We survey plantations and hill forests for a bamboo growers' association, often from clearings with no runway. We need a fixed-wing drone that takes off and lands vertically, carrying a downward-looking camera.

1. Quantity: 60 a year.
2. Endurance: one hour on one charge, including three minutes of hover, with a fifth of the energy left. Our chargers serve six-cell, 22.2 V packs.
3. Speed: 100 km/h when needed.
4. Payload: 0.55 kg, including our survey camera. The camera is 42 mm long, 56 wide and 44 high, weighs 250 g, draws 2.5 W at 5 V, and has two M3 threads 24 mm apart in its back.
5. Take-off mass: 7 kg.
6. Wingspan: 2.5 m at most, to suit our hangar racks.
7. Transport: with propellers off, every part must lie on a load floor 1.8 m long and 1.0 m wide. One person rigs it with hand keys.
8. Ground: it stands on mown grass up to 70 mm high with all propellers clear.
9. Strength: 3 g in gusts at full payload.
10. Weather: dew and damp air at dawn. No flying in rain.
11. Field service: the battery is changed with one hand key.
12. Bamboo: the association pays for part of this, so bamboo must carry load in the airframe. Where it does so is for the designer to decide.
13. Cost: USD 4,500 for parts and labour, without the camera.
14. Maker: a small drone workshop with two fitters. There is no money for hard moulds, and no oven or autoclave for laminates.

The designer's answer:

**What an hour in the air costs**

1. *Size for more than 7 kg.* A first mass sum comes out high, so lift is sized for 8.2 kg, or 80 N. Hover draws about 65 A × 22.2 V = 1,440 W. A plain multirotor with 390 Wh usable would stay up 390 / 1,440 h = 16 minutes, so the hour has to be flown on a wing.

2. *Battery.* Cruise at 65 km/h is estimated at 280 W, and three minutes of hover take 72 Wh. With a fifth in reserve the pack needs (280 + 72) / 0.8 = 440 Wh. A semi-solid 22 Ah pack gives 488 Wh for 2.0 kg. An ordinary lithium-polymer pack at about 180 Wh/kg would need 2.4 kg for the 440 Wh.

3. *Wing.* A span of 2.5 m with a 260 mm root chord gives about 0.58 m². At 65 km/h that asks for a lift coefficient of 0.7, which leaves room before the stall.

**Three rotors, two of them tilting**

4. *Layout.* Four lift rotors and a pusher need no tilting, but they add two motors, propellers and controllers (over 0.5 kg) and leave four stopped rotors in the cruise wind. Two tilting front rotors and one fixed rear rotor leave only one stopped.

5. *Positions.* The front rotors stand at x = 364 mm, 410 mm each side, and the rear one at x = −930. With the loaded centre of gravity at x = 37, the rear carries (364 − 37) / 1,294 = 25%: 20 N, against 30 N at each front rotor. Full front thrust of 100 N, balanced by 34 N at the rear, lifts 134 N, 1.67 times the weight. In hover the front discs end 43 mm ahead of the wing, so their wash misses it.

6. *Propellers.* All are 406 mm across. The front pitch is 254 mm: at 7,500 rpm that advances 114 km/h, while 152 mm would stop at 68. The rear one only hovers, so it has 152 mm.

7. *Rear rotor under the boom.* Above it, the disc would cut through the V-tail. Hanging, its lowest turning point stands 88 mm over the ground.

**The tilt units**

8. *Drive.* The thrust line passes through the shaft, so the servo carries mainly the weight of motor and propeller in cruise: about 0.3 kg × 9.81 m/s² × 0.05 m = 0.15 N·m against 1.2 rated. Servo arm and crank are both 13 mm and parallel. The crank leans 77° aft in hover, which gives the link nearly the same lever at both ends of travel, 8.4 and 8.3 mm.

9. *Bearings.* Tilting a spinning rotor at 300°/s makes a gyroscopic moment near 5.6 × 10⁻⁴ kg·m² × 785 × 5.2 rad/s = 2.3 N·m at 7,500 rpm. Over bearings 30 mm apart that is 76 N each on average, and with two blades up to twice that at the peak, plus 25 N of thrust and 40 N crosswise from the motor's torque. F695 bearings hold about 400 N at rest.

10. *Travel.* It runs from 10° aft, needed for yaw by opposite tilt, to 90° forward. The two tie rods between the side plates are also the stops.

**A wing that comes apart outside the motors**

11. *Joint at 440 mm.* A joint at the pod would put motor power leads and tilt leads across it. Outside the booms, only a three-pin aileron plug crosses. One M4 screw per side locks the panel.

12. *Spar.* A 25 × 22 carbon tube runs through the pod. At 3 g it sees 63 N·m at the pod's web, about 100 MPa. The 22 × 20 joiner sees about 90 MPa beside its lock hole, before stress concentration.

13. *Where bamboo works.* At 3 g the outer spar's caps carry 11.6 N·m / 26 mm = 446 N on 4.8 mm², or 93 MPa. Bamboo takes roughly 60 MPa in compression, so the caps are carbon strip. Bamboo makes the 3 mm web between them, the hinge webs, the pod's keel rails and its seam longerons.

14. *Tail boom.* A 30 × 28 carbon tube takes 40 N from the rear rotor. The stress is about 33 MPa at the pod, and about 30 where the servo-lead holes weaken it, before stress concentration.

**Sixty aircraft without hard moulds**

15. *Skins.* Carbon cloth would be lighter, but it needs lay-up labour and curing that this shop lacks. ABS sheet is vacuum-formed: 1.2 mm for the pod, 0.9 for the wing, 0.8 for the tail. The pod's flanks have 2° of draft from the seam. The price is mass: 0.95 m² of wing skin × 0.9 mm × 1,050 kg/m³ is 0.9 kg.

16. *Fittings.* The 45 nylon shapes would each need an injection mould. They are printed in PA12 powder, with openings where enclosed powder must leave.

17. *Flat and straight pieces.* Ribs, frames and decks are laser-cut plywood. The last 56 mm of the wing section is a straight wedge, so ailerons and trailing strips are sawn from bevelled spruce.

18. *Metal.* Clamps and cradles are milled 6061, because they hold bearing seats and tube clamps. Plates are laser-cut, and shafts and rods are turned.

19. *Bought.* Carbon tubes, motors, propellers, servos, controllers, autopilot, radios, battery, plugs and screws.

**Power and leads**

- The battery feeds a 110 A anti-spark plug, a 150 A fuse and a distribution board, then three 80 A controllers, each behind its own 80 A fuse on the board.
- Servos get 7.4 V; autopilot and camera each have their own 5 V converter.
- Front motor leads run through the wing's leading bay and the boom, then loop to a tongue under the motor that turns with it.
- The compass stands on the rear mast, away from the battery leads.

**Order of assembly**

1. Bond frames, rails, payload posts, webs and decks, and set them in the lower shell with nose ring, tail collar and tail boom. Close with the upper shell.
2. Pass the main spar through. Thread ribs and saddles on the spars and bond them in the open. Add the lower skin, lay the leads, and close with the upper skin.
3. Screw on the fairings with booms and legs, then clamp on the tilt units.
4. Build the outer panels aside and slide them in.
5. Bond rear leg and tail hub on the keyed boom, thread the leads, and fit tail servos and rear motor.
6. Fit the electronics through the hatches, then the camera, nose and battery. Propellers go on last.

**Service**

- Battery: two hatch screws, one plug, two straps.
- Electronics leave through the hatches, and the camera and airspeed sensor through the nose.

**Check against the brief**

The take-off mass, the cost, the varnish, the 3 g proof load, the bench test of the motor fuses and the trial of the hover zone hold up the release.

- Quantity: no process needs a hard mould, but the two fitters' hours are not yet counted; to be tested.
- Endurance: (390 − 72) / 280 h = 68 minutes by estimate; to be tested.
- 100 km/h: propeller pitch allows it; to be tested. At an estimated 700 W it lasts 27 minutes.
- Payload: met. Lift covers 0.55 kg and the camera fits on its two screws. The other 0.3 kg hangs under the belly on four M3 posts, 40 × 46 mm apart and bonded to the keel rails; at 3 g each takes 0.3 × 9.81 × 3 / 4 = 2.2 N. A load 40 mm deep that ends 89 mm behind the lens hangs 81 mm over the ground and stays 49° off the lens's axis. It brings its own power.
- Mass: missed. The estimate is 7.9 kg with the camera and 8.2 with full payload. Weightless wing skins and a 440 Wh pack would still save only 0.9 + 0.2 = 1.1 of the 1.2 kg, so I must ask the association: can it accept 8.2 kg?
- Span: met, 2,490 mm. Tips 5 mm longer would use up the whole 2.5 m and leave nothing for building tolerance.
- Transport: met. The body is about 1,550 × 890 mm and the outer panels are 955 long. Laid behind the wing, beside the tail boom, they end 506 + 142 + 955 = 1,603 mm behind the pitot's tip, within the 1.8 m. Hand keys suffice.
- Grass: met with the front rotors upright, as it lands and stands: 88 mm under the rear rotor. Turned level on the ground, the front blades would reach down to 69 mm, so they stay upright there.
- 3 g: to be tested. Stresses are low in the tubes and caps, but the bonded joints need a proof load.
- Damp: the plywood, the bamboo and the spruce trailing strips are still bare in the model. Varnish must be specified for them, the enclosed ribs included; to be tested.
- Battery change: met, one 2 mm key.
- Bamboo: met. At 3 g the web between the spar caps carries the lift from beyond the joiner, about 240 N × 0.11 m² / 0.58 m² = 46 N.
- Cost: not costed; parts and labour must be added up against the USD 4,500. Formed ABS, printed nylon, laser-cut sheet and stock tubes serve it.

**Trade-offs and hazards**

- Without the camera the stability margin falls from 9% of the chord to 4%, so another nose load must replace it.
- Peaks of 155 A exceed the plug's continuous 110 A and are allowed for seconds only; the 8 AWG pair then warms by less than 2 K a second. They load the 150 A main fuse only 3% over its rating, where one of 100 A could open in hover. So large a fuse is slow to clear a shorted branch, so each motor branch has its own of 80 A, above a front motor's peak of 60 A. That these clear a short before the 12 AWG leads burn is to be tested on the bench.
- A nose-down slope can tip the aircraft. The front legs stand at x = 155, under the boom sockets and 118 mm ahead of the loaded centre of gravity, which lies about 230 mm up: it tips beyond 27°. Under the wing, at x = 65, 7° would do it. A landing at three times the weight puts 101 N on each front leg, 115 mm ahead of the spar: 12 N·m on the fairing, against 16 from the rotor's full thrust.
- Hover and the change to and from wing flight need all three rotors. If one fails then, the aircraft falls, so the autopilot must keep both inside a zone cleared of people, 150 m round the take-off point. It has yet to be set to fly them into the wind and no higher than 40 m. Reaching 18 m/s at an estimated 2 m/s² takes 18² / (2 × 2) = 81 m, and a fall from 40 m lasts 2.9 s and carries 18 × 2.9 = 52 m further: 133 m. A damaged aircraft may also glide, so trials over empty ground must confirm the 150 m.

design.py (build123d, millimetres) builds the pieces and their assembly, and ends with product, the parts list, where each made piece names the folder of its shop programs. Its other words: bodies: what moves as one, the first standing still; joins: how the copies of a body hold; joints: a tree, each at 0 in the pose drawn; stops: copies that meet at the end of a range; loops: pins that close a linkage; cables: drawn only; order: each copy with the way it comes from, and how far; show: about six seconds of the product at work; yearly: how many are made in a year; spec: the ratings, loads, sizes and flows of such a product; drives: what moves each axis; tools: tool points with their payload; balances: it walks, flies, swims or balances. Part 1 of 4:

FILE: design.py
"""Bamboo-composite tilt-rotor drone: two tilting front rotors, a fixed rear rotor, ailerons and a V-tail."""

import functools
import math

from build123d import *


BOND, SEAM = 0.15, 0.1  # epoxy lines at moulded faces, and at a skin's trimmed edges
SOCKET, PEG = 0.3, 3.2  # clearance in printed bores that are bonded; printed pegs in the decks
GLUE_PORT, KEY = 2.5, (4, 6)  # holes that epoxy is injected through; width and length of the key in a boom's socket
PLY = 3  # ribs, frames, webs and decks
M3_CLEAR, M4_CLEAR = 3.4, 4.5
M3_INSERT, M4_INSERT, INSERT_LENGTH = 4, 5, 6  # seats of heat-set inserts
PLUGS = {  # keyed plugs (QS8, XT60, MR60, XT30, servo and wing types): width, height and length of a half, pins, their pitch and diameter
    "battery": (35, 16, 22, 2, 14, 8), "controller": (16, 8, 12, 2, 7.2, 3.5), "motor": (20, 8, 14, 3, 6, 3.5),
    "rail": (10, 5, 10, 2, 5, 2), "servo": (8, 4, 6, 3, 2.2, 1), "wing": (19.8, 9.8, 10, 3, 5, 2)}
AWG = {8: 6.5, 12: 4.5, 18: 2.2}  # silicone wires, over their insulation
MOTOR_LEAD, MOTOR_BEND, SERVO_LEAD = 8.5, 26, 2.5  # three 14 AWG phases in a sleeve and its bend radius; three 22 AWG cores

# Pod: its own axis lies in the seam of the two shells and points a little down
POD = Pos(0, 0, 200) * Rot(0, 3, 0)
POD_ROWS = (  # x, half width, depth under the seam, height over it, fullness
    (-400, 22, 22, 22, 2.0), (-300, 41, 43, 37, 2.1), (-200, 62, 67, 54, 2.3), (-100, 78, 79, 68, 2.5), (0, 85, 81, 78, 2.6),
    (100, 85, 76, 82, 2.6), (200, 79, 64, 76, 2.6), (300, 66, 52, 59, 2.6), (400, 42, 35, 36, 2.4))
POD_END, POD_WALL, SPIGOT = 390, 1.2, 12
SEAM_DRAFT = math.tan(math.radians(2))
NOSE_ROWS = ((0, 1), (12, 0.9), (23, 0.76), (32, 0.6), (39, 0.43), (44, 0.25), (46, 0.1))  # ahead of the shells, scale
NOSE_WALL, NOSE_LAP = 2.4, 8
COLLAR_LENGTH, COLLAR_D = 22, 38
HATCHES = {"front": (105, 332, 56, 50), "rear": (-126, 42, 50, 50)}  # from x, to x, half widths there
HATCH_CORNER, HATCH_GAP, LEDGE, SILL_WALL, SILL_RIB = 15, 0.4, 6, 1.6, 10
SCOOP_X, SCOOP_Z, INLET_D = 205, -15, 16
OUTLETS_X, OUTLETS_Y, OUTLET = -235, (-12, 0, 12), (40, 6)
MASTS = {"front": (74, 100), "rear": (-74, 92)}  # x, height of the seat
PUCK_D, PUCK_H = 46, 14
MAST_BORE, MAST_HOLE = 12, 15  # for the lead, and in the skin for the mast's spigot
FRAMES_X = {"nose": 339.5, "main": 97.5, "rear": -133.5, "boom": -281.5}
RAIL, RAIL_Y, RAIL_END = 6, 23, -212
DECK_TOP, POST_HEIGHT, BOARD_LIFT = -28, 32, 7
WEB_Y, WEB_TABS, TAB = 49.5, (-20, 16), 14
POSTS_X, POST_D = (-116, -22), 8  # of the deck stands
BOARD_X, BOARD, BOARD_PITCH, BOARD_T = -72, 76, 66, 1.6
BOARD_PADS = {"battery": (29, 0, 14), "left motor": (23, 23, 7.2), "right motor": (23, -23, 7.2),
              "rear motor": (-31, 17, -7.2), "servos": (-31, -20, 6)}  # x, y, and how far plus lies left of minus
BOARD_PLUGS, MAINS_Z = {"autopilot": (-31, 0), "camera": (-21, 33)}, -12  # 5 V sockets; level of the pair at the screw terminals
BATTERY, BATTERY_X, STRAPS_X, STRAP = (193, 77, 66), 237, (180, 290), (20, 1.2)
MAT_T, BUFFER, HANDLE = 1, (40, 16, 5), (20, 56, 14)
STOP, STOP_LEAN, STOP_PEGS = (11, 64, 10), 20, (24, -24)  # behind the battery
FUSE, FUSE_X, RADIO, RADIO_X = (46, 14, 22), -3, (28, 52, 11), 114
MOTOR_FUSE, MOTOR_FUSES_Y = (16, 10, 5), (23, -23, 0)  # on the power board, for the left, right and rear motor
ESC, ESCS_X, ESC_INLET, ESC_OUTLET = (60, 30, 12), (53, -180), 6.5, 18  # front and rear; height of the inlet, and x of the phases in the lid
REGULATOR, REGULATOR_XY, RAIL_INLET = (45, 20, 12), (-55, -33), (2, -14)  # and the servo rail's socket in the autopilot
AUTOPILOT, AUTOPILOT_X, PAD_T = (85, 44, 14), -45, 3
CAMERA, CAMERA_X, CAMERA_Z, CAMERA_SCREWS, LENS_HOLE = (42, 56, 44), 359, -2, 24, 25
PAYLOAD_X, PAYLOAD_Z = (215, 255), -65  # posts under the keel rails, and the level of their lower ends
SENSOR_WAY, AIRSPEED_Z = (44, 14, 12), 29  # y, z and diameter of the ways through the nose frame
PLUG_X, PLUG_Z = 106, 56  # where the halves of the battery plug meet
PITOT_D, PITOT_X = 4, 412

# Wing: straight trailing edge, leading edge curving back to upturned tips
WING_Z, TRAILING_X, ROOT_CHORD, TIP_CHORD = 235, -142, 260, 142
WING = Pos(0, 0, WING_Z)
ROOT_Y, JOINT_Y, TIP_Y, HALF_SPAN = 100, 440, 1200, 1245
SKINS, EDGE = {"inner": 0.9, "outer": 0.9, "fin": 0.8}, 1.05  # walls, and half the trailing edge
COVER_GAP = 0.25
NOSE_STRIP, STRIP_WALL, EDGE_STRIP = 8, 0.9, (6, 16)  # behind the leading edge; from and to, ahead of the trailing edge
WING_FOIL = {1: (0.074, 0.145), -1: (0.048, 0.065)}  # upper and lower side: crest by chord, slope of the trailing wedge
WEDGE = 56  # straight run ahead of the trailing edge
TIP_ROWS = ((0, 0, 142, 0, 1), (11, -5, 138, 1, 0.97), (23, -13, 131, 5, 0.9), (34, -26, 120, 12, 0.72), (HALF_SPAN - TIP_Y, -48, 100, 22, 0.35))  # out, nose x, chord, rise, thickness
FILLET_ROWS = ((ROOT_Y, 0, 0, 1), (84, 2, 3, 1.04), (68, 7, 10, 1.15), (52, 14, 22, 1.3))  # y, longer at the nose, at the tail, thickness
SPAR, REAR_SPAR = (40, 3.5, 25, 22), (-55, 3, 12, 10)  # carbon tubes: x, z, outside, bore
JOINER, REAR_JOINER = (290, 690, 20), (380, 520, 8)  # from y, to y, bore
POWER_WAY, SERVO_WAY = (75, 3.5, 16), (-14, 3.5, 20, 10)  # cable ways through the ribs
INNER_RIBS = (ROOT_Y + PLY / 2, 200, 295, JOINT_Y - PLY / 2)
AILERON, AILERON_CHORD, AILERON_RANGE = (593, 1150), 48, 20
OUTER_RIBS = (JOINT_Y + PLY / 2, 515, AILERON[0] - PLY / 2, 680, 800, 920, 1040, AILERON[1] + PLY / 2)
MAIN_WEB, SPAR_CAP = ((26, JOINT_Y + PLY + 0.4), (-30, TIP_Y - 10)), (6, 0.8)  # ends in plan; its carbon strips
AILERON_AT = Pos(TRAILING_X + AILERON_CHORD, 642, 2)  # on the hinge line, at the horn
AILERON_HINGES = (-20, 225, 470)

# Surface drives, measured from the hinge line at the horn
LINK_LENGTH, ARM_LENGTH, ARM_T, WIRE, WIRE_BEND, WIRE_LEG = 66, 18, 3, 2, 3, 7
HINGE_GAP, SKIN_LAP, HINGE_PIN = 2.5, 1.5, 3
BAY, BAY_WINDOW = (46, 100, -46, 16), (49, 97, -38, 8)  # servo frame and its window: x from, to, y from, to
COVER_SCREWS = [(x, y) for x in (56, 90) for y in (-42, 12)]
SERVO_EARS = [(LINK_LENGTH - 11.5, -20), (LINK_LENGTH + 25.5, -20)]
HORN_PEGS = (-11, -22)

# Front booms, their fairings and the legs
BOOM_Y, BOOM_Z, BOOM_D, BOOM_X = 410, 224, 25, (132, 348)
BOOM = Pos(0, BOOM_Y, BOOM_Z)
FAIRING_ROWS = ((-66, 8, 3, 9, 2), (-24, 19, 19, 15, 2.5), (18, 22, 24, 18, 2.6), (60, 23, 26, 22, 2.6),
                (102, 23, 26, 26, 2.6), (144, 23, 25, 27, 2.5), (186, 21, 22, 23, 2.3), (228, 17, 17, 17, 2))
FAIRING_WALL, FAIRING_SEAT = 2, -6
FAIRING_SCREWS = [(x, y) for x in (14, -34) for y in (9, -9)]
CABLE_SLOT = (94, 28, 18)  # in the lower skin: x, length, width
BOOM_LEADS, GROMMET_T = ((2, 1.5, MOTOR_LEAD), (-4, -6.5, SERVO_LEAD)), 3  # y, z and diameter of the leads in the front booms
LOCK_SEAT = 22  # height of the wing lock screw's head over the chord
LEG_X, LEG_D, LEG_TOP, FOOT_T = 155, 22, 208, 5
FOOT_SOLE, FOOT_LAP, STRUT_WALL = 28, 12, 1.6

# Tilt units, measured from the pivot
PIVOT_X, PIVOT_Z, TILT_RANGE = 364, 272, (-10, 90)
TILT = Pos(PIVOT_X, BOOM_Y, PIVOT_Z)
FORK, PLATE_T = 18, 3  # half the room between the side plates
CLAMP_X, CLAMP_WALL, SLIT, LUG, PINCH_SEAT, KEY_SEAT = -31, 2.5, 1.5, 9, 7, 3
FLANK_THREAD, ROD_THREAD = 6, 8  # depths of M3 in the clamps and in the rods' ends
SERVO_AXIS, CRANK, CRANK_ANGLE, LINK_Y = (-29, -22), 13, 77, -1.5  # the crank leans aft of upright in hover
TILT_SERVO, TILT_SERVO_HOLES, OUTPUT_OFFSET = (40, 20, 38), (48, 10), 10  # standard servo case
CRADLE_HALF, CHEEK, CRADLE_TOP, CRADLE_T, CRADLE_HUB, CRADLE_BACK = 16, 4, 24, 4, 9.5, 18
SHAFT_D, BEARING_D, BEARING_W, SLEEVE_D, PIN_D, TIE_D = 5, 13, 4, 7, 5, 6  # F695 bearings
BEARING_PRESS, PIN_PLAY = 0.01, 0.02  # in the cradle
PIN_HEAD, CLIP = (8, 1.5), (4, 9, 0.7)  # the crank pin's head; groove, outside and thickness of its DIN 6799 clip
STAY_T, STAY_ROOT, STAY_DROOP, STAY_TONGUE = 2, 32, 10, (46, 22)  # lead stay under a front motor
STAY_PLUG, STAY_TIES = 20, {"socket": 27, "lead": 42}  # along its tongue
BUSH_FLANGE, BUSH_LENGTH, BUSH_BORE = 1.4, 5.6, 3.1
PLATE_OUTLINE = ((-48, -42), (-14, -42), (23, -27), (23, -16), (8, 8), (-27, 14), (-48, -12))
MOTOR_SIZES, MOTOR_PCD, PILOT_D, PROP_PITCH = {"front": (56, 40), "rear": (47, 34)}, 25, 4, 12
PROP_D, PROP_HUB, PROP_PLATE = 406, (24, 9), (22, 3)
BLADE_ROWS = ((9, 15, 7), (32, 24, 5), (62, 34, 3.6), (100, 36, 2.8), (145, 29, 2.2), (182, 19, 1.5), (PROP_D / 2, 8, 0.9))  # radius, chord, thickness
PROP_ANGLES = (63, 23, 30)  # left, right and rear blades from straight ahead

# Tail boom, rear rotor and V-tail
TAIL_Z, TAIL_D, TAIL_X = 220, 30, (-904, -258)
TAIL_BOOM = Pos(0, 0, TAIL_Z)
HUB_CAP_X = -700
LEAD_HOLE_X, LEAD_BORE = -711, 10  # the servo leads' way from the boom into the tail
REAR_LEG_X, REAR_LEG, LEG_KEY = -595, (44, 18), 18.5  # chord and thickness of the strut; seat of its key screw
REAR_CLAMP_X, REAR_FORK, REAR_MOTOR_X, REAR_MOTOR_Z, REAR_PLATE_T = -893, 21, -930, 136, 2
SEAT, SEAT_BORE, SEAT_SCREWS = (30, 6), 14, (10, -10)  # flat bar over the rear motor, and x of its side screws
CLAMP_LENGTHS, END_FLANGE = {BOOM_D: 30, TAIL_D: 22}, 2
HUB_X, HUB_D = (-853, -644), 34
HUB_LANDS = (20, 36)  # bonded lengths at its rear and its front
CAP_SEAT, CAP_HEAD, CAP_THREAD = 24, (24, 7), (16, 1, 7.5)  # under the boom's axis; diameter, height; diameter, pitch, length
CAP_PILOT, CAP_BORE = (14, 12), 11  # diameter, and its end from the head
CAP_BUSH = (19, 7)  # diameter and length of the tapped bush in the hub
FIN_ANGLE, FIN_SWEEP = 50, 30  # panels over level; trailing edge back from square
FIN = TAIL_BOOM * Rot(180 - FIN_ANGLE, 0, 0)  # the right panel; its z points outward
FIN_ROOT, FIN_TIP, FIN_TRAILING_X, FIN_CHORDS = 30, 352, -851, (196, 150)
FIN_FOIL = {1: (0.046, 0.092), -1: (0.046, 0.092)}
FIN_CAP_ROWS = ((0, 0, 1), (5, 2, 0.92), (10, 7, 0.7), (14, 17, 0.35))  # out, nose cut back, thickness
RUDDER_CHORD, RUDDER_RANGE, RUDDER_GAP, HORN_SPAN = 40, 25, 2.5, 62
RUDDER_AT = Pos(FIN_TRAILING_X - (HORN_SPAN - FIN_ROOT) * math.tan(math.radians(FIN_SWEEP)) + RUDDER_CHORD / math.cos(math.radians(FIN_SWEEP)), HORN_SPAN, 0) * Rot(0, 0, FIN_SWEEP)
RUDDER_HINGES, FIN_RIBS, FIN_WEB = (22, 165, 295), (45, 150, 255), (-20, 318)
FIN_SPAR = (40, -71, 258, 8, 6)  # carbon tube: ahead of the hinge, from, to, outside, bore
TIP_LAP, STUB_LAP = 6, 8  # plugs of the tips and of the hub between the skins
NOSE_JOINTS = {"inner": (ROOT_Y, (ROOT_Y + JOINT_Y) / 2), "outer": (JOINT_Y, OUTER_RIBS[3], OUTER_RIBS[5], TIP_Y - TIP_LAP),
               "fin": (FIN_ROOT + STUB_LAP, 190, FIN_TIP - TIP_LAP)}  # ends of the nose strips
EDGE_SPANS = {"inner": (ROOT_Y, JOINT_Y), "outer": (JOINT_Y, AILERON[0]), "tip": (AILERON[1], TIP_Y)}  # of the trailing strips

X, Y, Z = Vector(1, 0, 0), Vector(0, 1, 0), Vector(0, 0, 1)
BASE = (Align.CENTER, Align.CENTER, Align.MIN)
CUT, KEEP = Mode.SUBTRACT, Mode.INTERSECT


# ---- Features and places

def block(x, y, z, mode=Mode.ADD, at=Location()):
    """A box between the limits x, y and z."""
    with Locations(at * Pos(sum(x) / 2, sum(y) / 2, sum(z) / 2)):
        Box(*(abs(b - a) for a, b in (x, y, z)), mode=mode)


def boss(start, along, d, length, mode=Mode.ADD):
    with Locations(Plane(start, z_dir=along)):
        Cylinder(d / 2, length, align=BASE, mode=mode)


def bore(start, along, d, depth):
    boss(start, along, d, depth, CUT)


def drilled(start, along, d, depth):
    """A blind hole that ends in the drill's point."""
    bore(start, along, d, depth)
    with Locations(Plane(Vector(start) + along * depth, z_dir=along)):
        Cone(d / 2, 0, d / 2 / math.tan(math.radians(59)), align=BASE, mode=CUT)


def lead_in(start, along, d, size=0.5, mode=CUT):
    with Locations(Plane(start, z_dir=along)):
        Cone(d / 2 + size, d / 2, size, align=BASE, mode=mode)


def glue_port(at, along, d, way):
    """A ring groove in a bore, and the hole through which it is filled with epoxy once the tube is in"""
    bore(Vector(at) - along * 1.5, along, d + 1, 3)
    bore(at, way, GLUE_PORT, d / 2 + 8)


def boom_key(x, d):
    """On the floor of a socket, with x from and to: it clocks the notched end of a boom"""
    block(x, (-KEY[0] / 2, KEY[0] / 2), (d / 2 - 1.5, d / 2 + 1))


def patch(x0, x1, y0, y1, radius):
    """A rectangle with round corners."""
    with BuildSketch() as sketch:
        with Locations(((x0 + x1) / 2, (y0 + y1) / 2)):
            RectangleRounded(x1 - x0, y1 - y0, radius)
    return sketch.sketch


def cut_by(solid, plane):
    """The solid's section, in the plane's own x and y."""
    return plane.to_local_coords(solid.intersect(Face.make_rect(4000, 4000, plane)).faces()[0])


def other_hand(part):
    with BuildPart() as twin:
        add(part.mirror(Plane.XZ))
    return twin.part


def flip(place):
    """The same place on the other side of the aircraft."""
    plane = Plane(place)
    origin, x, z = (Vector(v.X, -v.Y, v.Z) for v in (plane.origin, plane.x_dir, plane.z_dir))
    return Plane(origin, x, z).location


def sides(*places):
    """The places on the left, then their twins on the right."""
    return [*places, *map(flip, places)]


def facing(point, way):
    return Plane(point, z_dir=way).location


def point(place, *xyz):
    return (place * Pos(*xyz)).position


def heading(place, *xyz):
    return (point(place, *xyz) - place.position).normalized()


def turned(x, z, degrees):
    """A point in the side view after a tilt forward."""
    c, s = math.cos(math.radians(degrees)), math.sin(math.radians(degrees))
    return x * c + z * s, z * c - x * s


def curve(points, tangents=None):
    return Edge.make_spline(points, tangents, parameters=list(range(len(points))), scale=False)


def closed(first, second):
    """Two curves that run the same way, joined at both ends."""
    ends = [Edge.make_line(first @ t, second @ t) for t in (0, 1) if (first @ t - second @ t).length > 1e-6]
    return Wire([first, *ends, second])


# ---- Round bodies: pod and boom fairings

def arch(rows, k, side, inset=0.0):
    """Row k's upper or lower half, from left to right, inset square to the surface."""
    def spot(row, t):
        x, half, below, above, n = row
        r = (abs(math.cos(t)) ** n + abs(math.sin(t)) ** n) ** (-1 / n)
        z = (above if side > 0 else -below) * r * math.sin(t)
        return Vector(x, (half - SEAM_DRAFT * abs(z)) * r * math.cos(t), z)

    points = []
    for t in (math.pi * i / 12 for i in range(13)):
        along = (spot(rows[k], t + 1e-3) - spot(rows[k], t - 1e-3)).normalized()
        out = Vector(0, along.Z, -along.Y) * side
        run = spot(rows[min(k + 1, len(rows) - 1)], t) - spot(rows[max(k - 1, 0)], t)
        points.append(spot(rows[k], t) - out * inset * math.hypot(1, run.dot(out) / run.X))
    rise = points[6].Z * math.pi / 12
    return curve(points, [Vector(0, -SEAM_DRAFT * abs(rise), way * rise) for way in (1, -1)])


@functools.cache
def hull(rows, inset=0.0):
    return Solid.make_loft([closed(arch(rows, k, 1, inset), arch(rows, k, -1, inset)) for k in range(len(rows))])


@functools.cache
def hull_skin(side, outside=0.0, inside=POD_WALL):
    return Solid.make_loft([closed(arch(POD_ROWS, k, side, outside), arch(POD_ROWS, k, side, inside)) for k in range(len(POD_ROWS))])


def pod_room():
    return hull(POD_ROWS, POD_WALL + BOND)


@functools.cache
def pod_crown(x):
    """The place on the pod's back at x, with z square to the skin."""
    spot, normal = max(hull(POD_ROWS).find_intersection_points(Axis((x, 0, 0), Z)), key=lambda hit: hit[0].Z)
    return Plane(spot, Y.cross(normal), normal).location


def in_pod(x, z):
    """A place in the wing's section, as x and z of the pod."""
    spot = point(POD.inverse() * WING, x, 0, z)
    return spot.X, spot.Z


def pod_end_row(x):
    """The pod's row at x, measured on its body."""
    hits = lambda way: sorted(hit.dot(way) for hit, _ in hull(POD_ROWS).find_intersection_points(Axis((x, 0, 0.01), way)))
    return x, hits(Y)[-1], -hits(Z)[0], hits(Z)[-1], POD_ROWS[-1][4]


def nose_body(rows, wall=0.0):
    _, half, below, above, n = pod_end_row(POD_END)
    return hull(tuple((POD_END + x, half * k - wall, below * k - wall, above * k - wall, n) for x, k in rows))


def nose_screws():
    """A place on each cheek of the nose cone, with z square to it."""
    spot, normal = max(nose_body(NOSE_ROWS).find_intersection_points(Axis((POD_END + NOSE_LAP / 2, 0, 0.01), Y)), key=lambda hit: hit[0].Y)
    return sides(facing((spot.X, spot.Y, 0), (normal.X, normal.Y, 0)))


def hatch_plan(name, grow=0.0):
    x0, x1, half0, half1 = HATCHES[name]
    with BuildSketch() as plan:
        Polygon((x0 - grow, -half0 - grow), (x1 + grow, -half1 - grow), (x1 + grow, half1 + grow), (x0 - grow, half0 + grow), align=None)
        fillet(plan.vertices(), HATCH_CORNER + grow)
    return plan.sketch


def hatch_screws(name):
    return [pod_crown(HATCHES[name][0] + LEDGE), pod_crown(HATCHES[name][1] - LEDGE)]


# ---- Aerofoils: wing and tail

def ordinate(s, chord, crest, slope):
    """Height of one side at s behind the nose: a NACA nose up to the crest at 30%, a blend, and the straight wedge."""
    naca = lambda u: 0.2969 * math.sqrt(u) - 0.126 * u - 0.3516 * u ** 2 + 0.2843 * u ** 3 - 0.1015 * u ** 4
    front, back = 0.3 * chord, chord - WEDGE
    if s <= front:
        return crest * chord * naca(s / chord) / naca(0.3)
    if s >= back:
        return EDGE + slope * (chord - s)
    t = (s - front) / (back - front)
    return crest * chord * (1 + 2 * t) * (1 - t) ** 2 + (EDGE + slope * WEDGE) * t * t * (3 - 2 * t) + slope * (back - front) * t * t * (1 - t)


def foil_points(y, nose, chord, foil, side, inset=0.0, short=0.0, rise=0.0, fat=1.0):
    """One side of a section at y, from the nose to short ahead of the trailing edge."""
    points = [Vector(nose - inset, y, rise)]
    for s in ((chord - short) * (i / 16) ** 2 for i in range(1, 17)):
        low, z, high = (ordinate(s + step, chord, *foil[side]) * fat for step in (-0.01, 0, 0.01))
        lean = math.atan((high - low) / 0.02)
        back = inset * math.sin(lean) if s < chord - WEDGE else 0
        down = inset * math.cos(lean) if s < chord - WEDGE else inset / math.cos(lean)
        points.append(Vector(nose - s - back, y, rise + side * (z - down)))
    return points


def foil_wire(*station, **form):
    return closed(curve(foil_points(*station, 1, **form)), curve(foil_points(*station, -1, **form)))


def wing_station(y):
    chord = ROOT_CHORD - (ROOT_CHORD - TIP_CHORD) * (max(y - JOINT_Y, 0) / (TIP_Y - JOINT_Y)) ** 2
    return y, TRAILING_X + chord, chord, WING_FOIL


def fin_station(y):
    chord = FIN_CHORDS[0] + (FIN_CHORDS[1] - FIN_CHORDS[0]) * (y - FIN_ROOT) / (FIN_TIP - FIN_ROOT)
    return y, FIN_TRAILING_X - (y - FIN_ROOT) * math.tan(math.radians(FIN_SWEEP)) + chord, chord, FIN_FOIL


PANELS = {"inner": (wing_station, ROOT_Y, JOINT_Y, 2), "outer": (wing_station, JOINT_Y, TIP_Y, 5), "fin": (fin_station, FIN_ROOT, FIN_TIP, 2)}


def stations(panel, past=0.0):
    station, first, last, count = PANELS[panel]
    return [station(first + (last - first) * k / (count - 1) + past * ((k == count - 1) - (k == 0))) for k in range(count)]


@functools.cache
def panel_body(panel, inset=0.0):
    """The panel's solid; with an inset, the room inside its skins, which stops short of the trailing edge."""
    return Solid.make_loft([foil_wire(*s, inset=inset, short=16 * (inset > 0)) for s in stations(panel)])


def panel_room(panel):
    return panel_body(panel, SKINS[panel] + BOND)


@functools.cache
def panel_skin(panel, side):
    return Solid.make_loft([closed(curve(foil_points(*s, side)), curve(foil_points(*s, side, SKINS[panel]))) for s in stations(panel)])


def nose_plan(panel, depth):
    """In plan, what lies less than depth behind the leading edge."""
    edge = lambda back: curve([Vector(nose - back, y, 0) for y, nose, *_ in stations(panel)])
    return Face(closed(edge(depth), edge(-5)))


@functools.cache
def rib_room(panel):
    """What the nose strip leaves of the room inside the skins."""
    with BuildPart() as room:
        add(panel_room(panel))
        extrude(nose_plan(panel, NOSE_STRIP + SEAM), 30, both=True, mode=CUT)
    return room.part.solid()


SURFACES = {"outer": (AILERON_AT, AILERON_CHORD, AILERON_HINGES), "fin": (RUDDER_AT, RUDDER_CHORD, RUDDER_HINGES)}


def wedge_height(panel, x, side):
    """The skin's height over the hinge line, x ahead of it."""
    at, chord, _ = SURFACES[panel]
    slope = WING_FOIL[side][1] if panel == "outer" else FIN_FOIL[side][1] / math.cos(math.radians(FIN_SWEEP))
    return side * (EDGE + slope * (chord + x)) - at.position.Z


@functools.cache
def cover_seat(panel, x, y):
    """Height of a cover screw's seat over the hinge line."""
    at = SURFACES[panel][0]
    return round(max(hit.Z for hit, _ in panel_body(panel).find_intersection_points(Axis(point(at, x, y, 0), Z))) - at.position.Z + 2.4, 1)


# ---- Pod

def pod_side_holes(side):
    """x, z and diameter of the holes through both flanks of a shell."""
    if side < 0:
        return [(SCOOP_X, SCOOP_Z, INLET_D)]
    return [(*in_pod(x, z), d) for x, z, d in ((*SPAR[:2], SPAR[2] + 1), (*REAR_SPAR[:2], REAR_SPAR[2] + 1), POWER_WAY, (*SERVO_WAY[:2], SERVO_WAY[3]))]


def belly_openings():
    with BuildSketch() as plan:
        with Locations(*[(OUTLETS_X, y) for y in OUTLETS_Y]):
            SlotOverall(*OUTLET)
        with Locations((CAMERA_X, 0)):
            Circle(LENS_HOLE / 2)
        with Locations(*payload_posts()):
            Circle((POST_D + SOCKET) / 2)
    return plan.sketch


def pod_shell(side):
    with BuildPart() as shell:
        add(hull_skin(side))
        block((-POD_END, POD_END - SEAM), (-100, 100), (side * SEAM, side * 100), KEEP)
        for x, z, d in pod_side_holes(side):
            bore((x, -100, z), Y, d, 200)
        if side > 0:
            for name in HATCHES:
                extrude(hatch_plan(name), 100, dir=Z, mode=CUT)
            bore((MASTS["front"][0], 0, 0), Z, MAST_HOLE, 100)
        else:
            extrude(belly_openings(), 100, dir=-Z, mode=CUT)
    return shell.part


def make_upper_shell():
    return pod_shell(1)


def make_lower_shell():
    return pod_shell(-1)


def make_hatch(name):
    with BuildPart() as hatch:
        add(hull_skin(1))
        extrude(hatch_plan(name, -HATCH_GAP), 100, dir=Z, mode=KEEP)
        for place in hatch_screws(name):
            bore(point(place, 0, 0, 2), heading(place, 0, 0, -1), M3_CLEAR, 5)
        if name == "rear":
            bore((MASTS[name][0], 0, 0), Z, MAST_HOLE, 100)
    return hatch.part


def make_sill(name):
    """The ledge that a hatch lies on, bonded under the rim of its opening"""
    with BuildPart() as rib:
        add(hull_skin(1, POD_WALL + 1, POD_WALL + SILL_RIB))
        extrude(hatch_plan(name, SILL_WALL - LEDGE), 100, dir=Z, mode=KEEP)
        block((HATCHES[name][0], min(HATCHES[name][1], 296)), (-60, 60), (0, 100), KEEP)  # the battery's front corners need the room
    with BuildPart() as sill:
        add(hull_skin(1, POD_WALL + BOND, POD_WALL + BOND + SILL_WALL))
        extrude(hatch_plan(name, LEDGE - 1), 100, dir=Z, mode=KEEP)
        add(rib.part)
        extrude(hatch_plan(name, -LEDGE), 100, dir=Z, mode=CUT)
        for place in hatch_screws(name):
            top, down = point(place, 0, 0, -POD_WALL - 2 * BOND), heading(place, 0, 0, -1)
            boss(top, down, 9, INSERT_LENGTH + 2)
            bore(top - down, down, M3_INSERT, INSERT_LENGTH + 4)
    return sill.part


def make_nose_ring():
    """Bonded between the shells; the nose cone is screwed on its spigot, and the camera passes through it"""
    with BuildPart() as ring:
        add(pod_room())
        block((POD_END - SPIGOT, POD_END), (-60, 60), (-60, 60), KEEP)
        add(nose_body(((-1, 1.007), (NOSE_LAP, 0.937)), NOSE_WALL + SOCKET))
        add(nose_body(((-SPIGOT - 1, 1.085), (0, 1), (NOSE_LAP + 1, 0.93)), NOSE_WALL + 2), mode=CUT)
        for place in nose_screws():
            top, inward = point(place, 0, 0, -NOSE_WALL - SOCKET), heading(place, 0, 0, -1)
            boss(top, inward, 6, 7.5)
            bore(top - inward, inward, 1.7, 10)
    return ring.part


def make_nose_cone():
    with BuildPart() as nose:
        add(nose_body(NOSE_ROWS))
        add(nose_body(((-1, 1.007), *NOSE_ROWS[1:5]), NOSE_WALL), mode=CUT)
        boss((PITOT_X + 6, 0, 0), X, 9, 14)
        bore((PITOT_X, 0, 0), X, PITOT_D + SOCKET, 40)
        for place in nose_screws():
            bore(point(place, 0, 0, 1), heading(place, 0, 0, -1), 2.5, 5)
    return nose.part


def make_tail_collar():
    axis = POD.inverse() * TAIL_BOOM
    end = point(axis, -POD_END - COLLAR_LENGTH + 1, 0, 0)
    with BuildPart() as collar:
        add(pod_room())
        block((-POD_END - 0.1, SPIGOT - POD_END), (-40, 40), (-40, 40), KEEP)
        with BuildSketch(Plane.YZ.offset(-POD_END - 0.1)):
            Circle(POD_ROWS[0][1] + 1.5)
        with BuildSketch(Plane.YZ.offset(-POD_END - COLLAR_LENGTH)):
            with Locations((0, end.Z)):
                Circle(COLLAR_D / 2)
        loft()
        bore(end - heading(axis, 1, 0, 0) * 5, heading(axis, 1, 0, 0), TAIL_D + SOCKET, 60)
        bore((-POD_END - 6, 0, 0), X, 2 * POD_ROWS[0][1] - 4, SPIGOT + 7)
        lead_in(end - heading(axis, 1, 0, 0) * 2, heading(axis, 1, 0, 0), TAIL_D + SOCKET, 2)
        glue_port(end + heading(axis, 1, 0, 0) * 8, heading(axis, 1, 0, 0), TAIL_D + SOCKET, -Z)
    return collar.part


def make_air_scoop():
    """The left cooling inlet: a hood over the hole in the flank, open to the front."""
    flank = min(abs(hit.Y) for hit, _ in hull(POD_ROWS).find_intersection_points(Axis((SCOOP_X, 0, SCOOP_Z), Y)))
    hood = lambda rows: Solid.make_loft([Wire.make_ellipse(out, high, Plane((SCOOP_X + x, flank - 4, SCOOP_Z), Y, X)) for x, out, high in rows])
    with BuildPart() as scoop:
        add(hood(((-26, 5, 5), (-4, 11.5, 12), (18, 13, 13))))
        add(hood(((-14, 5.5, 6), (2, 9.7, 9.8), (19, 10.6, 10.6))), mode=CUT)
        add(hull(POD_ROWS, -BOND), mode=CUT)
    return scoop.part


def make_mast(name):
    x, seat = MASTS[name]
    with BuildPart() as mast:
        with BuildSketch(Plane.XZ):
            Polygon((0, -27), (14, -27), (14, -15), (8, -9), (8, -5), (15, -2), (15, 0), (0, 0), align=None)
        revolve(axis=Axis.Z)
        add(hull(POD_ROWS, -COVER_GAP).moved(Pos(-x, 0, -seat)), mode=CUT)
        boss((0, 0, -27), Z, MAST_HOLE - SOCKET, 12)
        chamfer(mast.edges().group_by(Axis.Z)[0], 0.5)
        bore((0, 0, 0), -Z, MAST_BORE, 27)
    return mast.part


# ---- Wing

def lock_hole():
    bore((SPAR[0], BOOM_Y, -30), Z, M4_CLEAR, 60)


def cable_slot(grow=0.0, y=BOOM_Y):
    x, length, width = CABLE_SLOT
    return patch(x - length / 2 - grow, x + length / 2 + grow, y - width / 2 - grow, y + width / 2 + grow, 5 + grow)


def trim_seams(panel, side):
    _, first, last, _ = PANELS[panel]
    block((-1200, 200), (first + SEAM, last - SEAM), (side * SEAM, side * 30), KEEP)


def make_inner_skin(side):
    with BuildPart() as skin:
        add(panel_skin("inner", side))
        trim_seams("inner", side)
        lock_hole()
        if side < 0:
            extrude(cable_slot(), 20, dir=-Z, mode=CUT)
            for x, y in FAIRING_SCREWS:
                bore((x, BOOM_Y + y, 0), -Z, M3_CLEAR, 20)
    return skin.part


def skin_openings(panel, side):
    """In plan: the room for the control surface, and on the servo's side its window."""
    with BuildSketch() as plan:
        if panel == "outer":
            add(patch(TRAILING_X - 10, AILERON_AT.position.X - SKIN_LAP, *AILERON, 2))
        else:
            add(patch(-RUDDER_CHORD - 10, -SKIN_LAP, -60, 400, 2).moved(RUDDER_AT))
        if side > 0:
            add(patch(*BAY_WINDOW, 3).moved(Pos(0, 0, -SURFACES[panel][0].position.Z) * SURFACES[panel][0]))
    return plan.sketch


def make_panel_skin(panel, side):
    with BuildPart() as skin:
        add(panel_skin(panel, side))
        trim_seams(panel, side)
        extrude(skin_openings(panel, side), 25, both=True, mode=CUT)
        if side > 0:
            for x, y in COVER_SCREWS:
                bore(point(SURFACES[panel][0], x, y, 0), Z, 2.5, 25)
    return skin.part


def make_nose_strip(panel, k):
    """A channel behind the leading edge, which both skins are bonded on"""
    def hollow(y, nose, chord, foil):
        spot = lambda s, side: (nose - s, y, side * (ordinate(s, chord, *foil[side]) - wall * (1 + 1.8 / s)))
        steps = (4.2, 6, NOSE_STRIP + 1)
        return Wire.make_polygon([spot(s, 1) for s in steps] + [spot(s, -1) for s in steps[::-1]])

    wall = SKINS[panel] + BOND + STRIP_WALL
    with BuildPart() as strip:
        add(panel_room(panel))
        extrude(nose_plan(panel, NOSE_STRIP), 30, both=True, mode=KEEP)
        add(Solid.make_loft([hollow(*station) for station in stations(panel)]), mode=CUT)
        block((-1200, 200), (NOSE_JOINTS[panel][k] + SEAM, NOSE_JOINTS[panel][k + 1] - SEAM), (-30, 30), KEEP)
    return strip.part


def edge_section():
    """x and z of the wedge between the wing's skins at the trailing edge."""
    height = lambda ahead, side: side * round(EDGE + WING_FOIL[side][1] * ahead - SKINS["inner"] - BOND, 2)
    first, last = EDGE_STRIP[0], EDGE_STRIP[1] - SEAM
    return [(TRAILING_X + ahead, height(ahead, side)) for ahead, side in ((first, 1), (last, 1), (last, -1), (first, -1))]


def edge_length(name):
    return EDGE_SPANS[name][1] - EDGE_SPANS[name][0] - 2 * SEAM


def make_edge_strip(name):
    """Closes the trailing edge, where both skins are bonded on it"""
    with BuildPart() as strip:
        with BuildSketch(Plane.XZ):
            Polygon(*edge_section(), align=None)
        extrude(amount=edge_length(name) / 2, both=True)
    return strip.part


def make_root_fillet():
    """Blends the left wing into the pod's shoulder."""
    nose = TRAILING_X + ROOT_CHORD
    flare = lambda rows, **form: Solid.make_loft([foil_wire(y, nose + ahead, ROOT_CHORD + ahead + behind, WING_FOIL, fat=fat, **form) for y, ahead, behind, fat in rows])
    with BuildPart() as blend:
        add(flare(FILLET_ROWS))
        add(flare([(y - 1.5, *rest) for y, *rest in FILLET_ROWS], inset=1.8, short=28), mode=CUT)
        add(hull(POD_ROWS, -BOND).moved(WING.inverse() * POD), mode=CUT)
        for x, z, d in ((*SPAR[:2], SPAR[2] + 0.3), (*REAR_SPAR[:2], REAR_SPAR[2] + 0.3), POWER_WAY, (*SERVO_WAY[:2], SERVO_WAY[3])):
            bore((x, ROOT_Y - 2, z), Y, d, 3)
    return blend.part


def make_wing_tip():
    sections = lambda rows, **form: [foil_wire(TIP_Y + out, nose, chord, WING_FOIL, rise=rise, fat=fat, **form) for out, nose, chord, rise, fat in rows]
    hollow = [(out, nose - 7, chord - 9, rise + 0.7, fat - 0.34) for out, nose, chord, rise, fat in ((-7, *TIP_ROWS[0][1:]), *TIP_ROWS[1:4])]
    with BuildPart() as tip:
        add(Solid.make_loft(sections(TIP_ROWS)))
        extrude(Face(foil_wire(*wing_station(TIP_Y), inset=SKINS["outer"] + BOND, short=20)), TIP_LAP, dir=-Y)
        add(Solid.make_loft(sections(hollow, short=44)), mode=CUT)
    return tip.part


def make_boom_fairing():
    """Takes the boom and the leg, hooks over the leading edge and is screwed under the wing."""
    front, stop, socket = FAIRING_ROWS[-1][0], BOOM_X[0], LEG_TOP - BOOM_Z
    with BuildPart() as flange:  # closes the shell under the wing, against the rotor's lift
        add(panel_body("inner").moved(BOOM.inverse() * WING * Pos(0, 0, -FAIRING_WALL - 0.5)))
        block((-50, TRAILING_X + ROOT_CHORD - 4), (-30, 30), (-30, WING_Z - BOOM_Z - 3), KEEP)
        extrude(cable_slot(2.5, 0), 30, both=True, mode=CUT)
    with BuildPart() as core:  # what stays solid inside the shell
        block((FAIRING_ROWS[0][0] - 1, -48), (-30, 30), (-30, 30))
        block((front - 8, front + 1), (-30, 30), (-30, 30))
        block((stop - 3, stop), (-30, 30), (-30, 30))
        boss((stop, 0, 0), X, BOOM_D + 3.5, front - stop)
        for x, y in [*FAIRING_SCREWS, (SPAR[0], 0)]:
            boss((x, y, -30), Z, 10, 60)
        add(flange.part)
        for z in (-18.5, 19):  # powder leaves here
            bore((stop - 4, 0, z), X, 5, 5)
    with BuildPart() as holes:
        boss((stop, 0, 0), X, BOOM_D + SOCKET, front)
        boss((stop - 4, 0, 0), X, BOOM_D - 2.5, 5)
        boss((LEG_X, 0, socket), -Z, LEG_D + SOCKET, 40)
        for mouth, way, d in (((front, 0, 0), -X, BOOM_D), ((LEG_X, 0, socket - 34), Z, LEG_D)):
            lead_in(mouth, way, d + SOCKET, mode=Mode.ADD)
        boss((SPAR[0], 0, 5), -Z, M4_INSERT, 20)
        for x, y in FAIRING_SCREWS:
            boss((x, y, FAIRING_SEAT), Z, M3_CLEAR, 20)
            boss((x, y, FAIRING_SEAT), -Z, 6.5, 30)
    with BuildPart() as fairing:
        add(hull(FAIRING_ROWS))
        add(hull(FAIRING_ROWS, FAIRING_WALL) - core.part, mode=CUT)
        boss((LEG_X, 0, socket - 34), Z, LEG_D + 5, 54)
        add(panel_body("inner", -BOND).moved(BOOM.inverse() * WING), mode=CUT)
        add(holes.part, mode=CUT)
        boom_key((stop - 2, stop + KEY[1]), BOOM_D)
    return fairing.part


def make_lock_cap():
    """Streamlined washer under the screw that locks an outer panel's joiner."""
    with BuildPart() as cap:
        add(Solid.make_loft([Wire.make_ellipse(long, wide, Plane((ahead, 0, z))) for long, wide, ahead, z in ((30, 15, 4, 16), (25, 13, 4, 21.5), (13, 8, 2, LOCK_SEAT + 3.5))]))
        add(panel_body("inner", -BOND).moved(Pos(-SPAR[0], -BOOM_Y, 0)), mode=CUT)
        bore((0, 0, 0), Z, M4_CLEAR, 30)
        bore((0, 0, LOCK_SEAT), Z, 8, 5)
    return cap.part


def surface_section(panel):
    """The wedge of an aileron or ruddervator, with a bevelled nose."""
    chord = SURFACES[panel][1]
    upper, lower = ([(-HINGE_GAP, 2 * side), (-6.5, wedge_height(panel, -6.5, side)), (-chord, wedge_height(panel, -chord, side))] for side in (1, -1))
    return upper + lower[::-1]


def surface_ends(panel):
    """Where the ends cross the hinge line, and their angle."""
    if panel == "outer":
        return AILERON[0] + 2 - AILERON_AT.position.Y, AILERON[1] - 2 - AILERON_AT.position.Y, 0
    return *((y - HORN_SPAN) / math.cos(math.radians(FIN_SWEEP)) for y in (FIN_ROOT + RUDDER_GAP, FIN_TIP - RUDDER_GAP)), FIN_SWEEP


def surface_holes(panel):
    """Start, way and depth of the holes for the hinges and the horn's pegs."""
    return [(Vector(-HINGE_GAP, y, 0), -X, 13) for y in SURFACES[panel][2]] + [(Vector(x, 0, 8), -Z, 16) for x in HORN_PEGS]


def make_surface(panel):
    first, last, angle = surface_ends(panel)
    with BuildPart() as surface:
        with BuildSketch(Plane.XZ):
            Polygon(*surface_section(panel), align=None)
        extrude(amount=600, both=True)
        split(bisect_by=Plane((0, first, 0), z_dir=heading(Rot(0, 0, -angle), 0, 1, 0)), keep=Keep.TOP)
        split(bisect_by=Plane((0, last, 0), z_dir=heading(Rot(0, 0, -angle), 0, 1, 0)), keep=Keep.BOTTOM)
        for start, way, depth in surface_holes(panel):
            drilled(start, way, HINGE_PIN, depth)
    return surface.part


def make_servo_cover(panel):
    """Lies on the skin, with a blister over the servo arm that is open to the pushrod."""
    at, top = SURFACES[panel][0], ARM_LENGTH + 6
    blister = ((BAY[0], 9, 5, top, 4), (63, 9, 5, top + 0.5, 4), (80, 8.5, 5, top - 1, 4), (97, 4.5, 5, cover_seat(panel, 97, 0) - 2, 3))
    with BuildPart() as cover:
        add(panel_body(panel, -1.5).moved(at.inverse()))
        extrude(patch(*BAY, 5), 30, dir=Z, mode=KEEP)
        add(hull(blister))
        for x, y in COVER_SCREWS:
            boss((x, y, 0), Z, 5.5, cover_seat(panel, x, y))
            bore((x, y, 0), Z, 2.5, 30)
        block((0, 120), (-50, 30), (-40, 1), CUT)
        add(hull(blister, 1.1), mode=CUT)
        add(panel_body(panel, -COVER_GAP).moved(at.inverse()), mode=CUT)
    return cover.part


# ---- Tail

def make_fin_cap():
    rows = [(*fin_station(FIN_TIP + out), back, fat) for out, back, fat in FIN_CAP_ROWS]
    with BuildPart() as cap:
        add(panel_room("fin"))
        block((-1100, -600), (FIN_TIP - TIP_LAP, FIN_TIP), (-20, 20), KEEP)
        block((-60, HINGE_GAP), (0, 400), (-20, 20), CUT, RUDDER_AT)
        add(Solid.make_loft([foil_wire(y, nose - back, chord - back, foil, fat=fat) for y, nose, chord, foil, back, fat in rows]))
        _, nose, chord, foil = fin_station(FIN_TIP)
        add(Solid.make_loft([foil_wire(FIN_TIP + out, nose - back, chord - back, foil, short=54, fat=fat) for out, back, fat in ((-TIP_LAP - 1, 6, 0.64), (4, 9, 0.64), (11, 22, 0.45))]), mode=CUT)
    return cap.part


def fin_stub():
    """The right panel's root on the hub, with the plug that its skins are bonded to."""
    _, nose, chord, foil = fin_station(FIN_ROOT)
    with BuildPart() as hollow:  # a web stays under the spar
        extrude(Face(foil_wire(HUB_D / 2, nose - 13, chord - 13, foil, short=48, fat=0.7)), FIN_ROOT, dir=Y)
        block((FIN_SPAR[0] - 3, FIN_SPAR[0] + 3), (-120, 0), (-20, 20), CUT, RUDDER_AT)
    with BuildPart() as stub:
        add(panel_room("fin"))
        block((-1100, -600), (FIN_ROOT, FIN_ROOT + STUB_LAP), (-20, 20), KEEP)
        block((-60, HINGE_GAP), (-100, 100), (-20, 20), CUT, RUDDER_AT)
        add(Solid.make_loft([foil_wire(TAIL_D / 2 - 3, HUB_X[1] - 3, HUB_X[1] - HUB_X[0] - 8, FIN_FOIL), foil_wire(*fin_station(FIN_ROOT))]))
        add(hollow.part, mode=CUT)
        start, along = point(RUDDER_AT, FIN_SPAR[0], FIN_SPAR[1], 0), heading(RUDDER_AT, 0, 1, 0)
        boss(start, along, FIN_SPAR[3] + 3.5, 46)
        bore(start, along, FIN_SPAR[3] + SOCKET, 70)
    return stub.part


def make_tail_hub():
    """Bonded on the boom at its two ends; the servo leads are steered through it from the hole under its cap."""
    frames, (aft, front) = [TAIL_BOOM.inverse() * place for place in FIN_PLACES], HUB_X
    with BuildPart() as hub:
        boss((aft, 0, 0), X, HUB_D, front - aft)
        chamfer(hub.edges().filter_by(GeomType.CIRCLE), 0.8)
        boss((HUB_CAP_X, 0, 0), -Z, CAP_BUSH[0] + 4, CAP_SEAT)
        stub = fin_stub()
        for frame in frames:
            add(stub.moved(frame))
        for frame in frames:  # servo leads, with their plugs
            bore(point(frame * RUDDER_AT, LINK_LENGTH + 7, -104, 0), heading(frame * RUDDER_AT, 0, 1, 0), LEAD_BORE, 60)
        bore((aft, 0, 0), X, TAIL_D + SOCKET, front - aft)
        bore((aft + HUB_LANDS[0], 0, 0), X, TAIL_D + 1.6, front - aft - sum(HUB_LANDS))
        lead_in((front, 0, 0), -X, TAIL_D + SOCKET)
        for x in (aft + HUB_LANDS[0] / 2, front - HUB_LANDS[1] / 2):
            glue_port((x, 0, 0), X, TAIL_D + SOCKET, -Z)
        bore((HUB_CAP_X, 0, 0), -Z, CAP_THREAD[0] + 0.6, CAP_SEAT)
        bore((HUB_CAP_X, 0, -CAP_SEAT), Z, CAP_BUSH[0] + SOCKET, CAP_BUSH[1])
    return hub.part


def make_hub_bush():
    """Bonded in the hub, and tapped through for the cap"""
    with BuildPart() as bush:
        Cylinder(CAP_BUSH[0] / 2, CAP_BUSH[1], align=BASE)
        chamfer(bush.edges().sort_by(Axis.Z)[-1], 0.4)
        bore((0, 0, 0), Z, CAP_THREAD[0], CAP_BUSH[1])
    return bush.part


def cap_outline():
    """Radius and height over the seat, from the pilot's end to the head's rim."""
    (head, height), (d, _, thread), (pilot, reach) = CAP_HEAD, CAP_THREAD, CAP_PILOT
    return [(pilot / 2 - 0.4, reach), (pilot / 2, reach - 0.4), (pilot / 2, thread), (d / 2 - 0.6, thread), (d / 2, thread - 0.6), (d / 2, 0),
            (head / 2 - 0.5, 0), (head / 2, -0.5), (head / 2, 1 - height), (head / 2 - 1, -height)]


def make_hub_cap():
    """A knurled screw cap. Its pilot enters the boom's wall, and so clocks the tail while the epoxy sets."""
    with BuildPart() as cap:
        with BuildSketch(Plane.XZ):
            Polygon((0, CAP_PILOT[1]), *cap_outline(), (0, -CAP_HEAD[1]), align=None)
        revolve(axis=Axis.Z)
        bore((0, 0, 0), Z, CAP_THREAD[0] + 1, 2)  # thread relief
        boss((0, 0, 0), Z, CAP_THREAD[0] - 1.6, 2)
        drilled((0, 0, CAP_PILOT[1]), -Z, CAP_BORE, CAP_PILOT[1] + 2)
    return cap.part


def make_boom_end():
    """Closes the tail boom, and holds the socket of the rear motor's lead"""
    width, height = (size / 2 + SEAM for size in PLUGS["motor"][:2])
    with BuildPart() as end:
        boss((0, 0, 0), X, TAIL_D - 2 - SOCKET, 5)
        chamfer(end.edges().filter_by(GeomType.CIRCLE).sort_by(Axis.X)[-1], 0.5)
        boss((0, 0, 0), -X, TAIL_D, END_FLANGE)
        block((-END_FLANGE, 5), (-width, width), (-height, height), CUT)
    return end.part


def strut_section(inset=0.0):
    with BuildSketch() as strut:
        Ellipse(REAR_LEG[0] / 2 - inset, REAR_LEG[1] / 2 - inset)
    return strut.sketch


def make_rear_leg():
    """A hollow streamlined strut under a sleeve that is bonded on the boom and keyed by a screw; the origin lies on the boom's axis."""
    half = REAR_LEG[0] / 2 + 2
    with BuildPart() as leg:
        extrude(strut_section(), TAIL_Z - FOOT_T, dir=-Z)
        extrude(strut_section(STRUT_WALL), TAIL_Z - FOOT_T, dir=-Z, mode=CUT)
        boss((-half, 0, 0), X, HUB_D, 2 * half)
        boss((0, 0, 0), Z, 6, LEG_KEY)
        bore((-half, 0, 0), X, TAIL_D + SOCKET, 2 * half)
        lead_in((half, 0, 0), -X, TAIL_D + SOCKET)
        bore((0, 0, 0), Z, 1.7, LEG_KEY)
        for x in (half / 2, -half / 2):
            glue_port((x, 0, 0), X, TAIL_D + SOCKET, Y)
    return leg.part


def make_rear_foot():
    """A skid shoe whose spigot plugs the strut."""
    with BuildPart() as foot:
        extrude(strut_section(), FOOT_T, dir=Z)
        extrude(strut_section(STRUT_WALL + BOND), FOOT_T + FOOT_LAP, dir=Z)
        fillet(foot.edges().group_by(Axis.Z)[0], 2)
        chamfer(foot.edges().group_by(Axis.Z)[-1], 0.8)
        bore((0, 0, 0), Z, 8, FOOT_T + FOOT_LAP)  # rain leaves here
    return foot.part

# ---- Inside the pod. Upright flat pieces lie in their own XZ plane.

def flat(sketch, thickness=PLY):
    with BuildPart() as piece:
        extrude(Plane.XZ * sketch, thickness / 2, both=True)
    return piece.part


def frame_place(name):
    return POD * Pos(FRAMES_X[name], 0, 0) * Rot(0, 0, 90)


def make_seam_longeron():
    """Backs the seam of the shells along the left flank."""
    outline = cut_by(pod_room(), Plane.XY.offset(PLY / 2))
    with BuildSketch() as strip:
        add(outline)
        add(outline.moved(Pos(0, -8, 0)), mode=CUT)
        with Locations((0, 60)):
            Rectangle(2 * (POD_END - SPIGOT - 4), 110, mode=KEEP)
    with BuildPart() as longeron:
        extrude(strip.sketch, PLY / 2, both=True)
    return longeron.part


def make_frame(name):
    x = FRAMES_X[name]
    small = Plane.YZ.offset(x + math.copysign(PLY / 2, x))
    outline = cut_by(pod_room(), small)
    half = outline.bounding_box().max.X
    rail_z = DECK_TOP - PLY - RAIL / 2
    with BuildSketch() as frame:
        add(outline)
        with Locations((half, 0), (-half, 0)):
            Rectangle(16.4, PLY + 0.2, mode=CUT)
        if name != "boom":
            with Locations((RAIL_Y, rail_z), (-RAIL_Y, rail_z)):
                Rectangle(RAIL + 0.2, RAIL + 0.2, mode=CUT)
        if name in ("main", "rear"):
            with Locations(*[(y, z) for y in (WEB_Y, -WEB_Y) for z in WEB_TABS]):
                Rectangle(PLY + 0.2, TAB + 0.2, mode=CUT)
            add(patch(-41, 41, DECK_TOP + 2, 40, 10), mode=CUT)
            add(patch(-28, 28, -62, -44, 8), mode=CUT)
        if name == "main":
            with Locations((0, PLUG_Z)):
                Rectangle(*(size + 0.2 for size in PLUGS["battery"][:2]), mode=CUT)
        if name == "nose":
            with Locations((CAMERA_SCREWS / 2, CAMERA_Z), (-CAMERA_SCREWS / 2, CAMERA_Z)):
                Circle(M3_CLEAR / 2, mode=CUT)
            with Locations((28, 0), (-28, 0)):
                SlotOverall(40, 12, rotation=90, mode=CUT)
            round_holes(SENSOR_WAY, (-SENSOR_WAY[0], *SENSOR_WAY[1:]))
        if name == "boom":
            with Locations((0, point(POD.inverse() * TAIL_BOOM, x, 0, 0).Z)):
                Circle(TAIL_D / 2 + 0.4, mode=CUT)
            with Locations((0, -28)):
                SlotOverall(32, 12, mode=CUT)
    return flat(frame.sketch)


def make_side_web():
    """Carries the main spar and the end of a rear spar, and leads their load into the frames."""
    x0, x1 = FRAMES_X["rear"] + PLY / 2, FRAMES_X["main"] - PLY / 2
    with BuildSketch() as web:
        Polygon((x0, -34), (x1, -34), (x1, 62), (20, 62), (-68, 49), (x0, 30), align=None)
        with Locations(*[(x, z) for x in (x0, x1) for z in WEB_TABS]):
            Rectangle(2 * PLY, TAB)
        for x, z, d in ((*SPAR[:2], SPAR[2] + 0.2), (*REAR_SPAR[:2], REAR_SPAR[2] + 0.2), (*POWER_WAY[:2], 22), (*SERVO_WAY[:2], 14)):
            with Locations(in_pod(x, z)):
                Circle(d / 2, mode=CUT)
        for x in (-120, -52, 16):
            add(patch(x, x + 58, -22, 16, 10), mode=CUT)
    return flat(web.sketch)


def make_keel_rail():
    with BuildPart() as rail:
        block((RAIL_END, FRAMES_X["nose"] + PLY / 2), (-RAIL / 2, RAIL / 2), (-RAIL / 2, RAIL / 2))
    return rail.part


def board_holes():
    return [(BOARD_X + a * BOARD_PITCH / 2, b * BOARD_PITCH / 2) for a in (1, -1) for b in (1, -1)]


def board_pads(name):
    """Plus and minus, from the board's middle."""
    x, y, pitch = BOARD_PADS[name]
    return [(x, y + way * pitch / 2) for way in (1, -1)]


def posts():
    return [(x, way * BOARD_PITCH / 2) for x in POSTS_X for way in (1, -1)]


def stop_pegs():
    return [(BATTERY_X - BATTERY[0] / 2 - STOP[0] / 2, y) for y in STOP_PEGS]


def deck(x0, x1, half, holes=(), slots=(), notches=()):
    """A plywood floor, its top at z = 0; slots are (x, y, length)."""
    with BuildPart() as floor:
        with BuildSketch():
            add(patch(x0, x1, -half, half, 3))
            for x, y in holes:
                with Locations((x, y)):
                    Circle(M3_CLEAR / 2, mode=CUT)
            for x, y, length in slots:
                with Locations((x, y)):
                    SlotOverall(length, 9, mode=CUT)
            for x in notches:
                with Locations((x, half), (x, -half)):
                    Rectangle(STRAP[0] + 2, 2 * (half - BATTERY[1] / 2), mode=CUT)
        extrude(amount=-PLY)
    return floor.part


def make_battery_tray():
    return deck(FRAMES_X["main"] + 2, FRAMES_X["nose"] - 6, 42, stop_pegs(), [(x, y, 56) for x in (145, 218, 291) for y in (8, -8)], STRAPS_X)


def make_battery_stop():
    """Pegged and bonded to the tray. Its leaning face sends the pack forward against the buffer as it is lowered, and the straps keep it there."""
    (length, width, height), x = STOP, stop_pegs()[0][0]
    face = lambda z: x + length / 2 + 1.5 - z * math.tan(math.radians(STOP_LEAN))
    with BuildPart() as stop:
        with BuildSketch(Plane.XZ):
            Polygon((x - length / 2, 0), (face(0), 0), (face(height), height), (face(height) - 2, height), align=None)
        extrude(amount=width / 2, both=True)
        for spot in stop_pegs():
            boss((*spot, 0), -Z, PEG, PLY - 0.5)
    return stop.part


def make_power_deck():
    return deck(FRAMES_X["rear"] + 2, FRAMES_X["main"] - 4, WEB_Y - 2, posts(), [(BOARD_X, y, 76) for y in (-16, 0, 16)] + [(ESCS_X[0] + 4, 0, 56)])


def make_rear_deck():
    return deck(RAIL_END, FRAMES_X["rear"] - 2, 34, slots=[(ESCS_X[1] + 6, -8, 60)])


def make_avionics_deck():
    return deck(POSTS_X[0] - 6, 4, 43, posts(), [(-100, y, 26) for y in (-24, -8, 8, 24)] + [(AUTOPILOT_X, y, 66) for y in (-9, 9)])


def tapped_rod(d, length):
    """Along z from 0, tapped M3 from both ends."""
    with BuildPart() as rod:
        Cylinder(d / 2, length, align=BASE)
        chamfer(rod.edges().filter_by(GeomType.CIRCLE), 0.3)
        for start, way in (((0, 0, 0), Z), ((0, 0, length), -Z)):
            bore(start, way, 3, ROD_THREAD)
            drilled(start, way, 2.5, ROD_THREAD + 1.5)
    return rod.part


def payload_posts():
    return [(x, way * RAIL_Y) for x in PAYLOAD_X for way in (1, -1)]
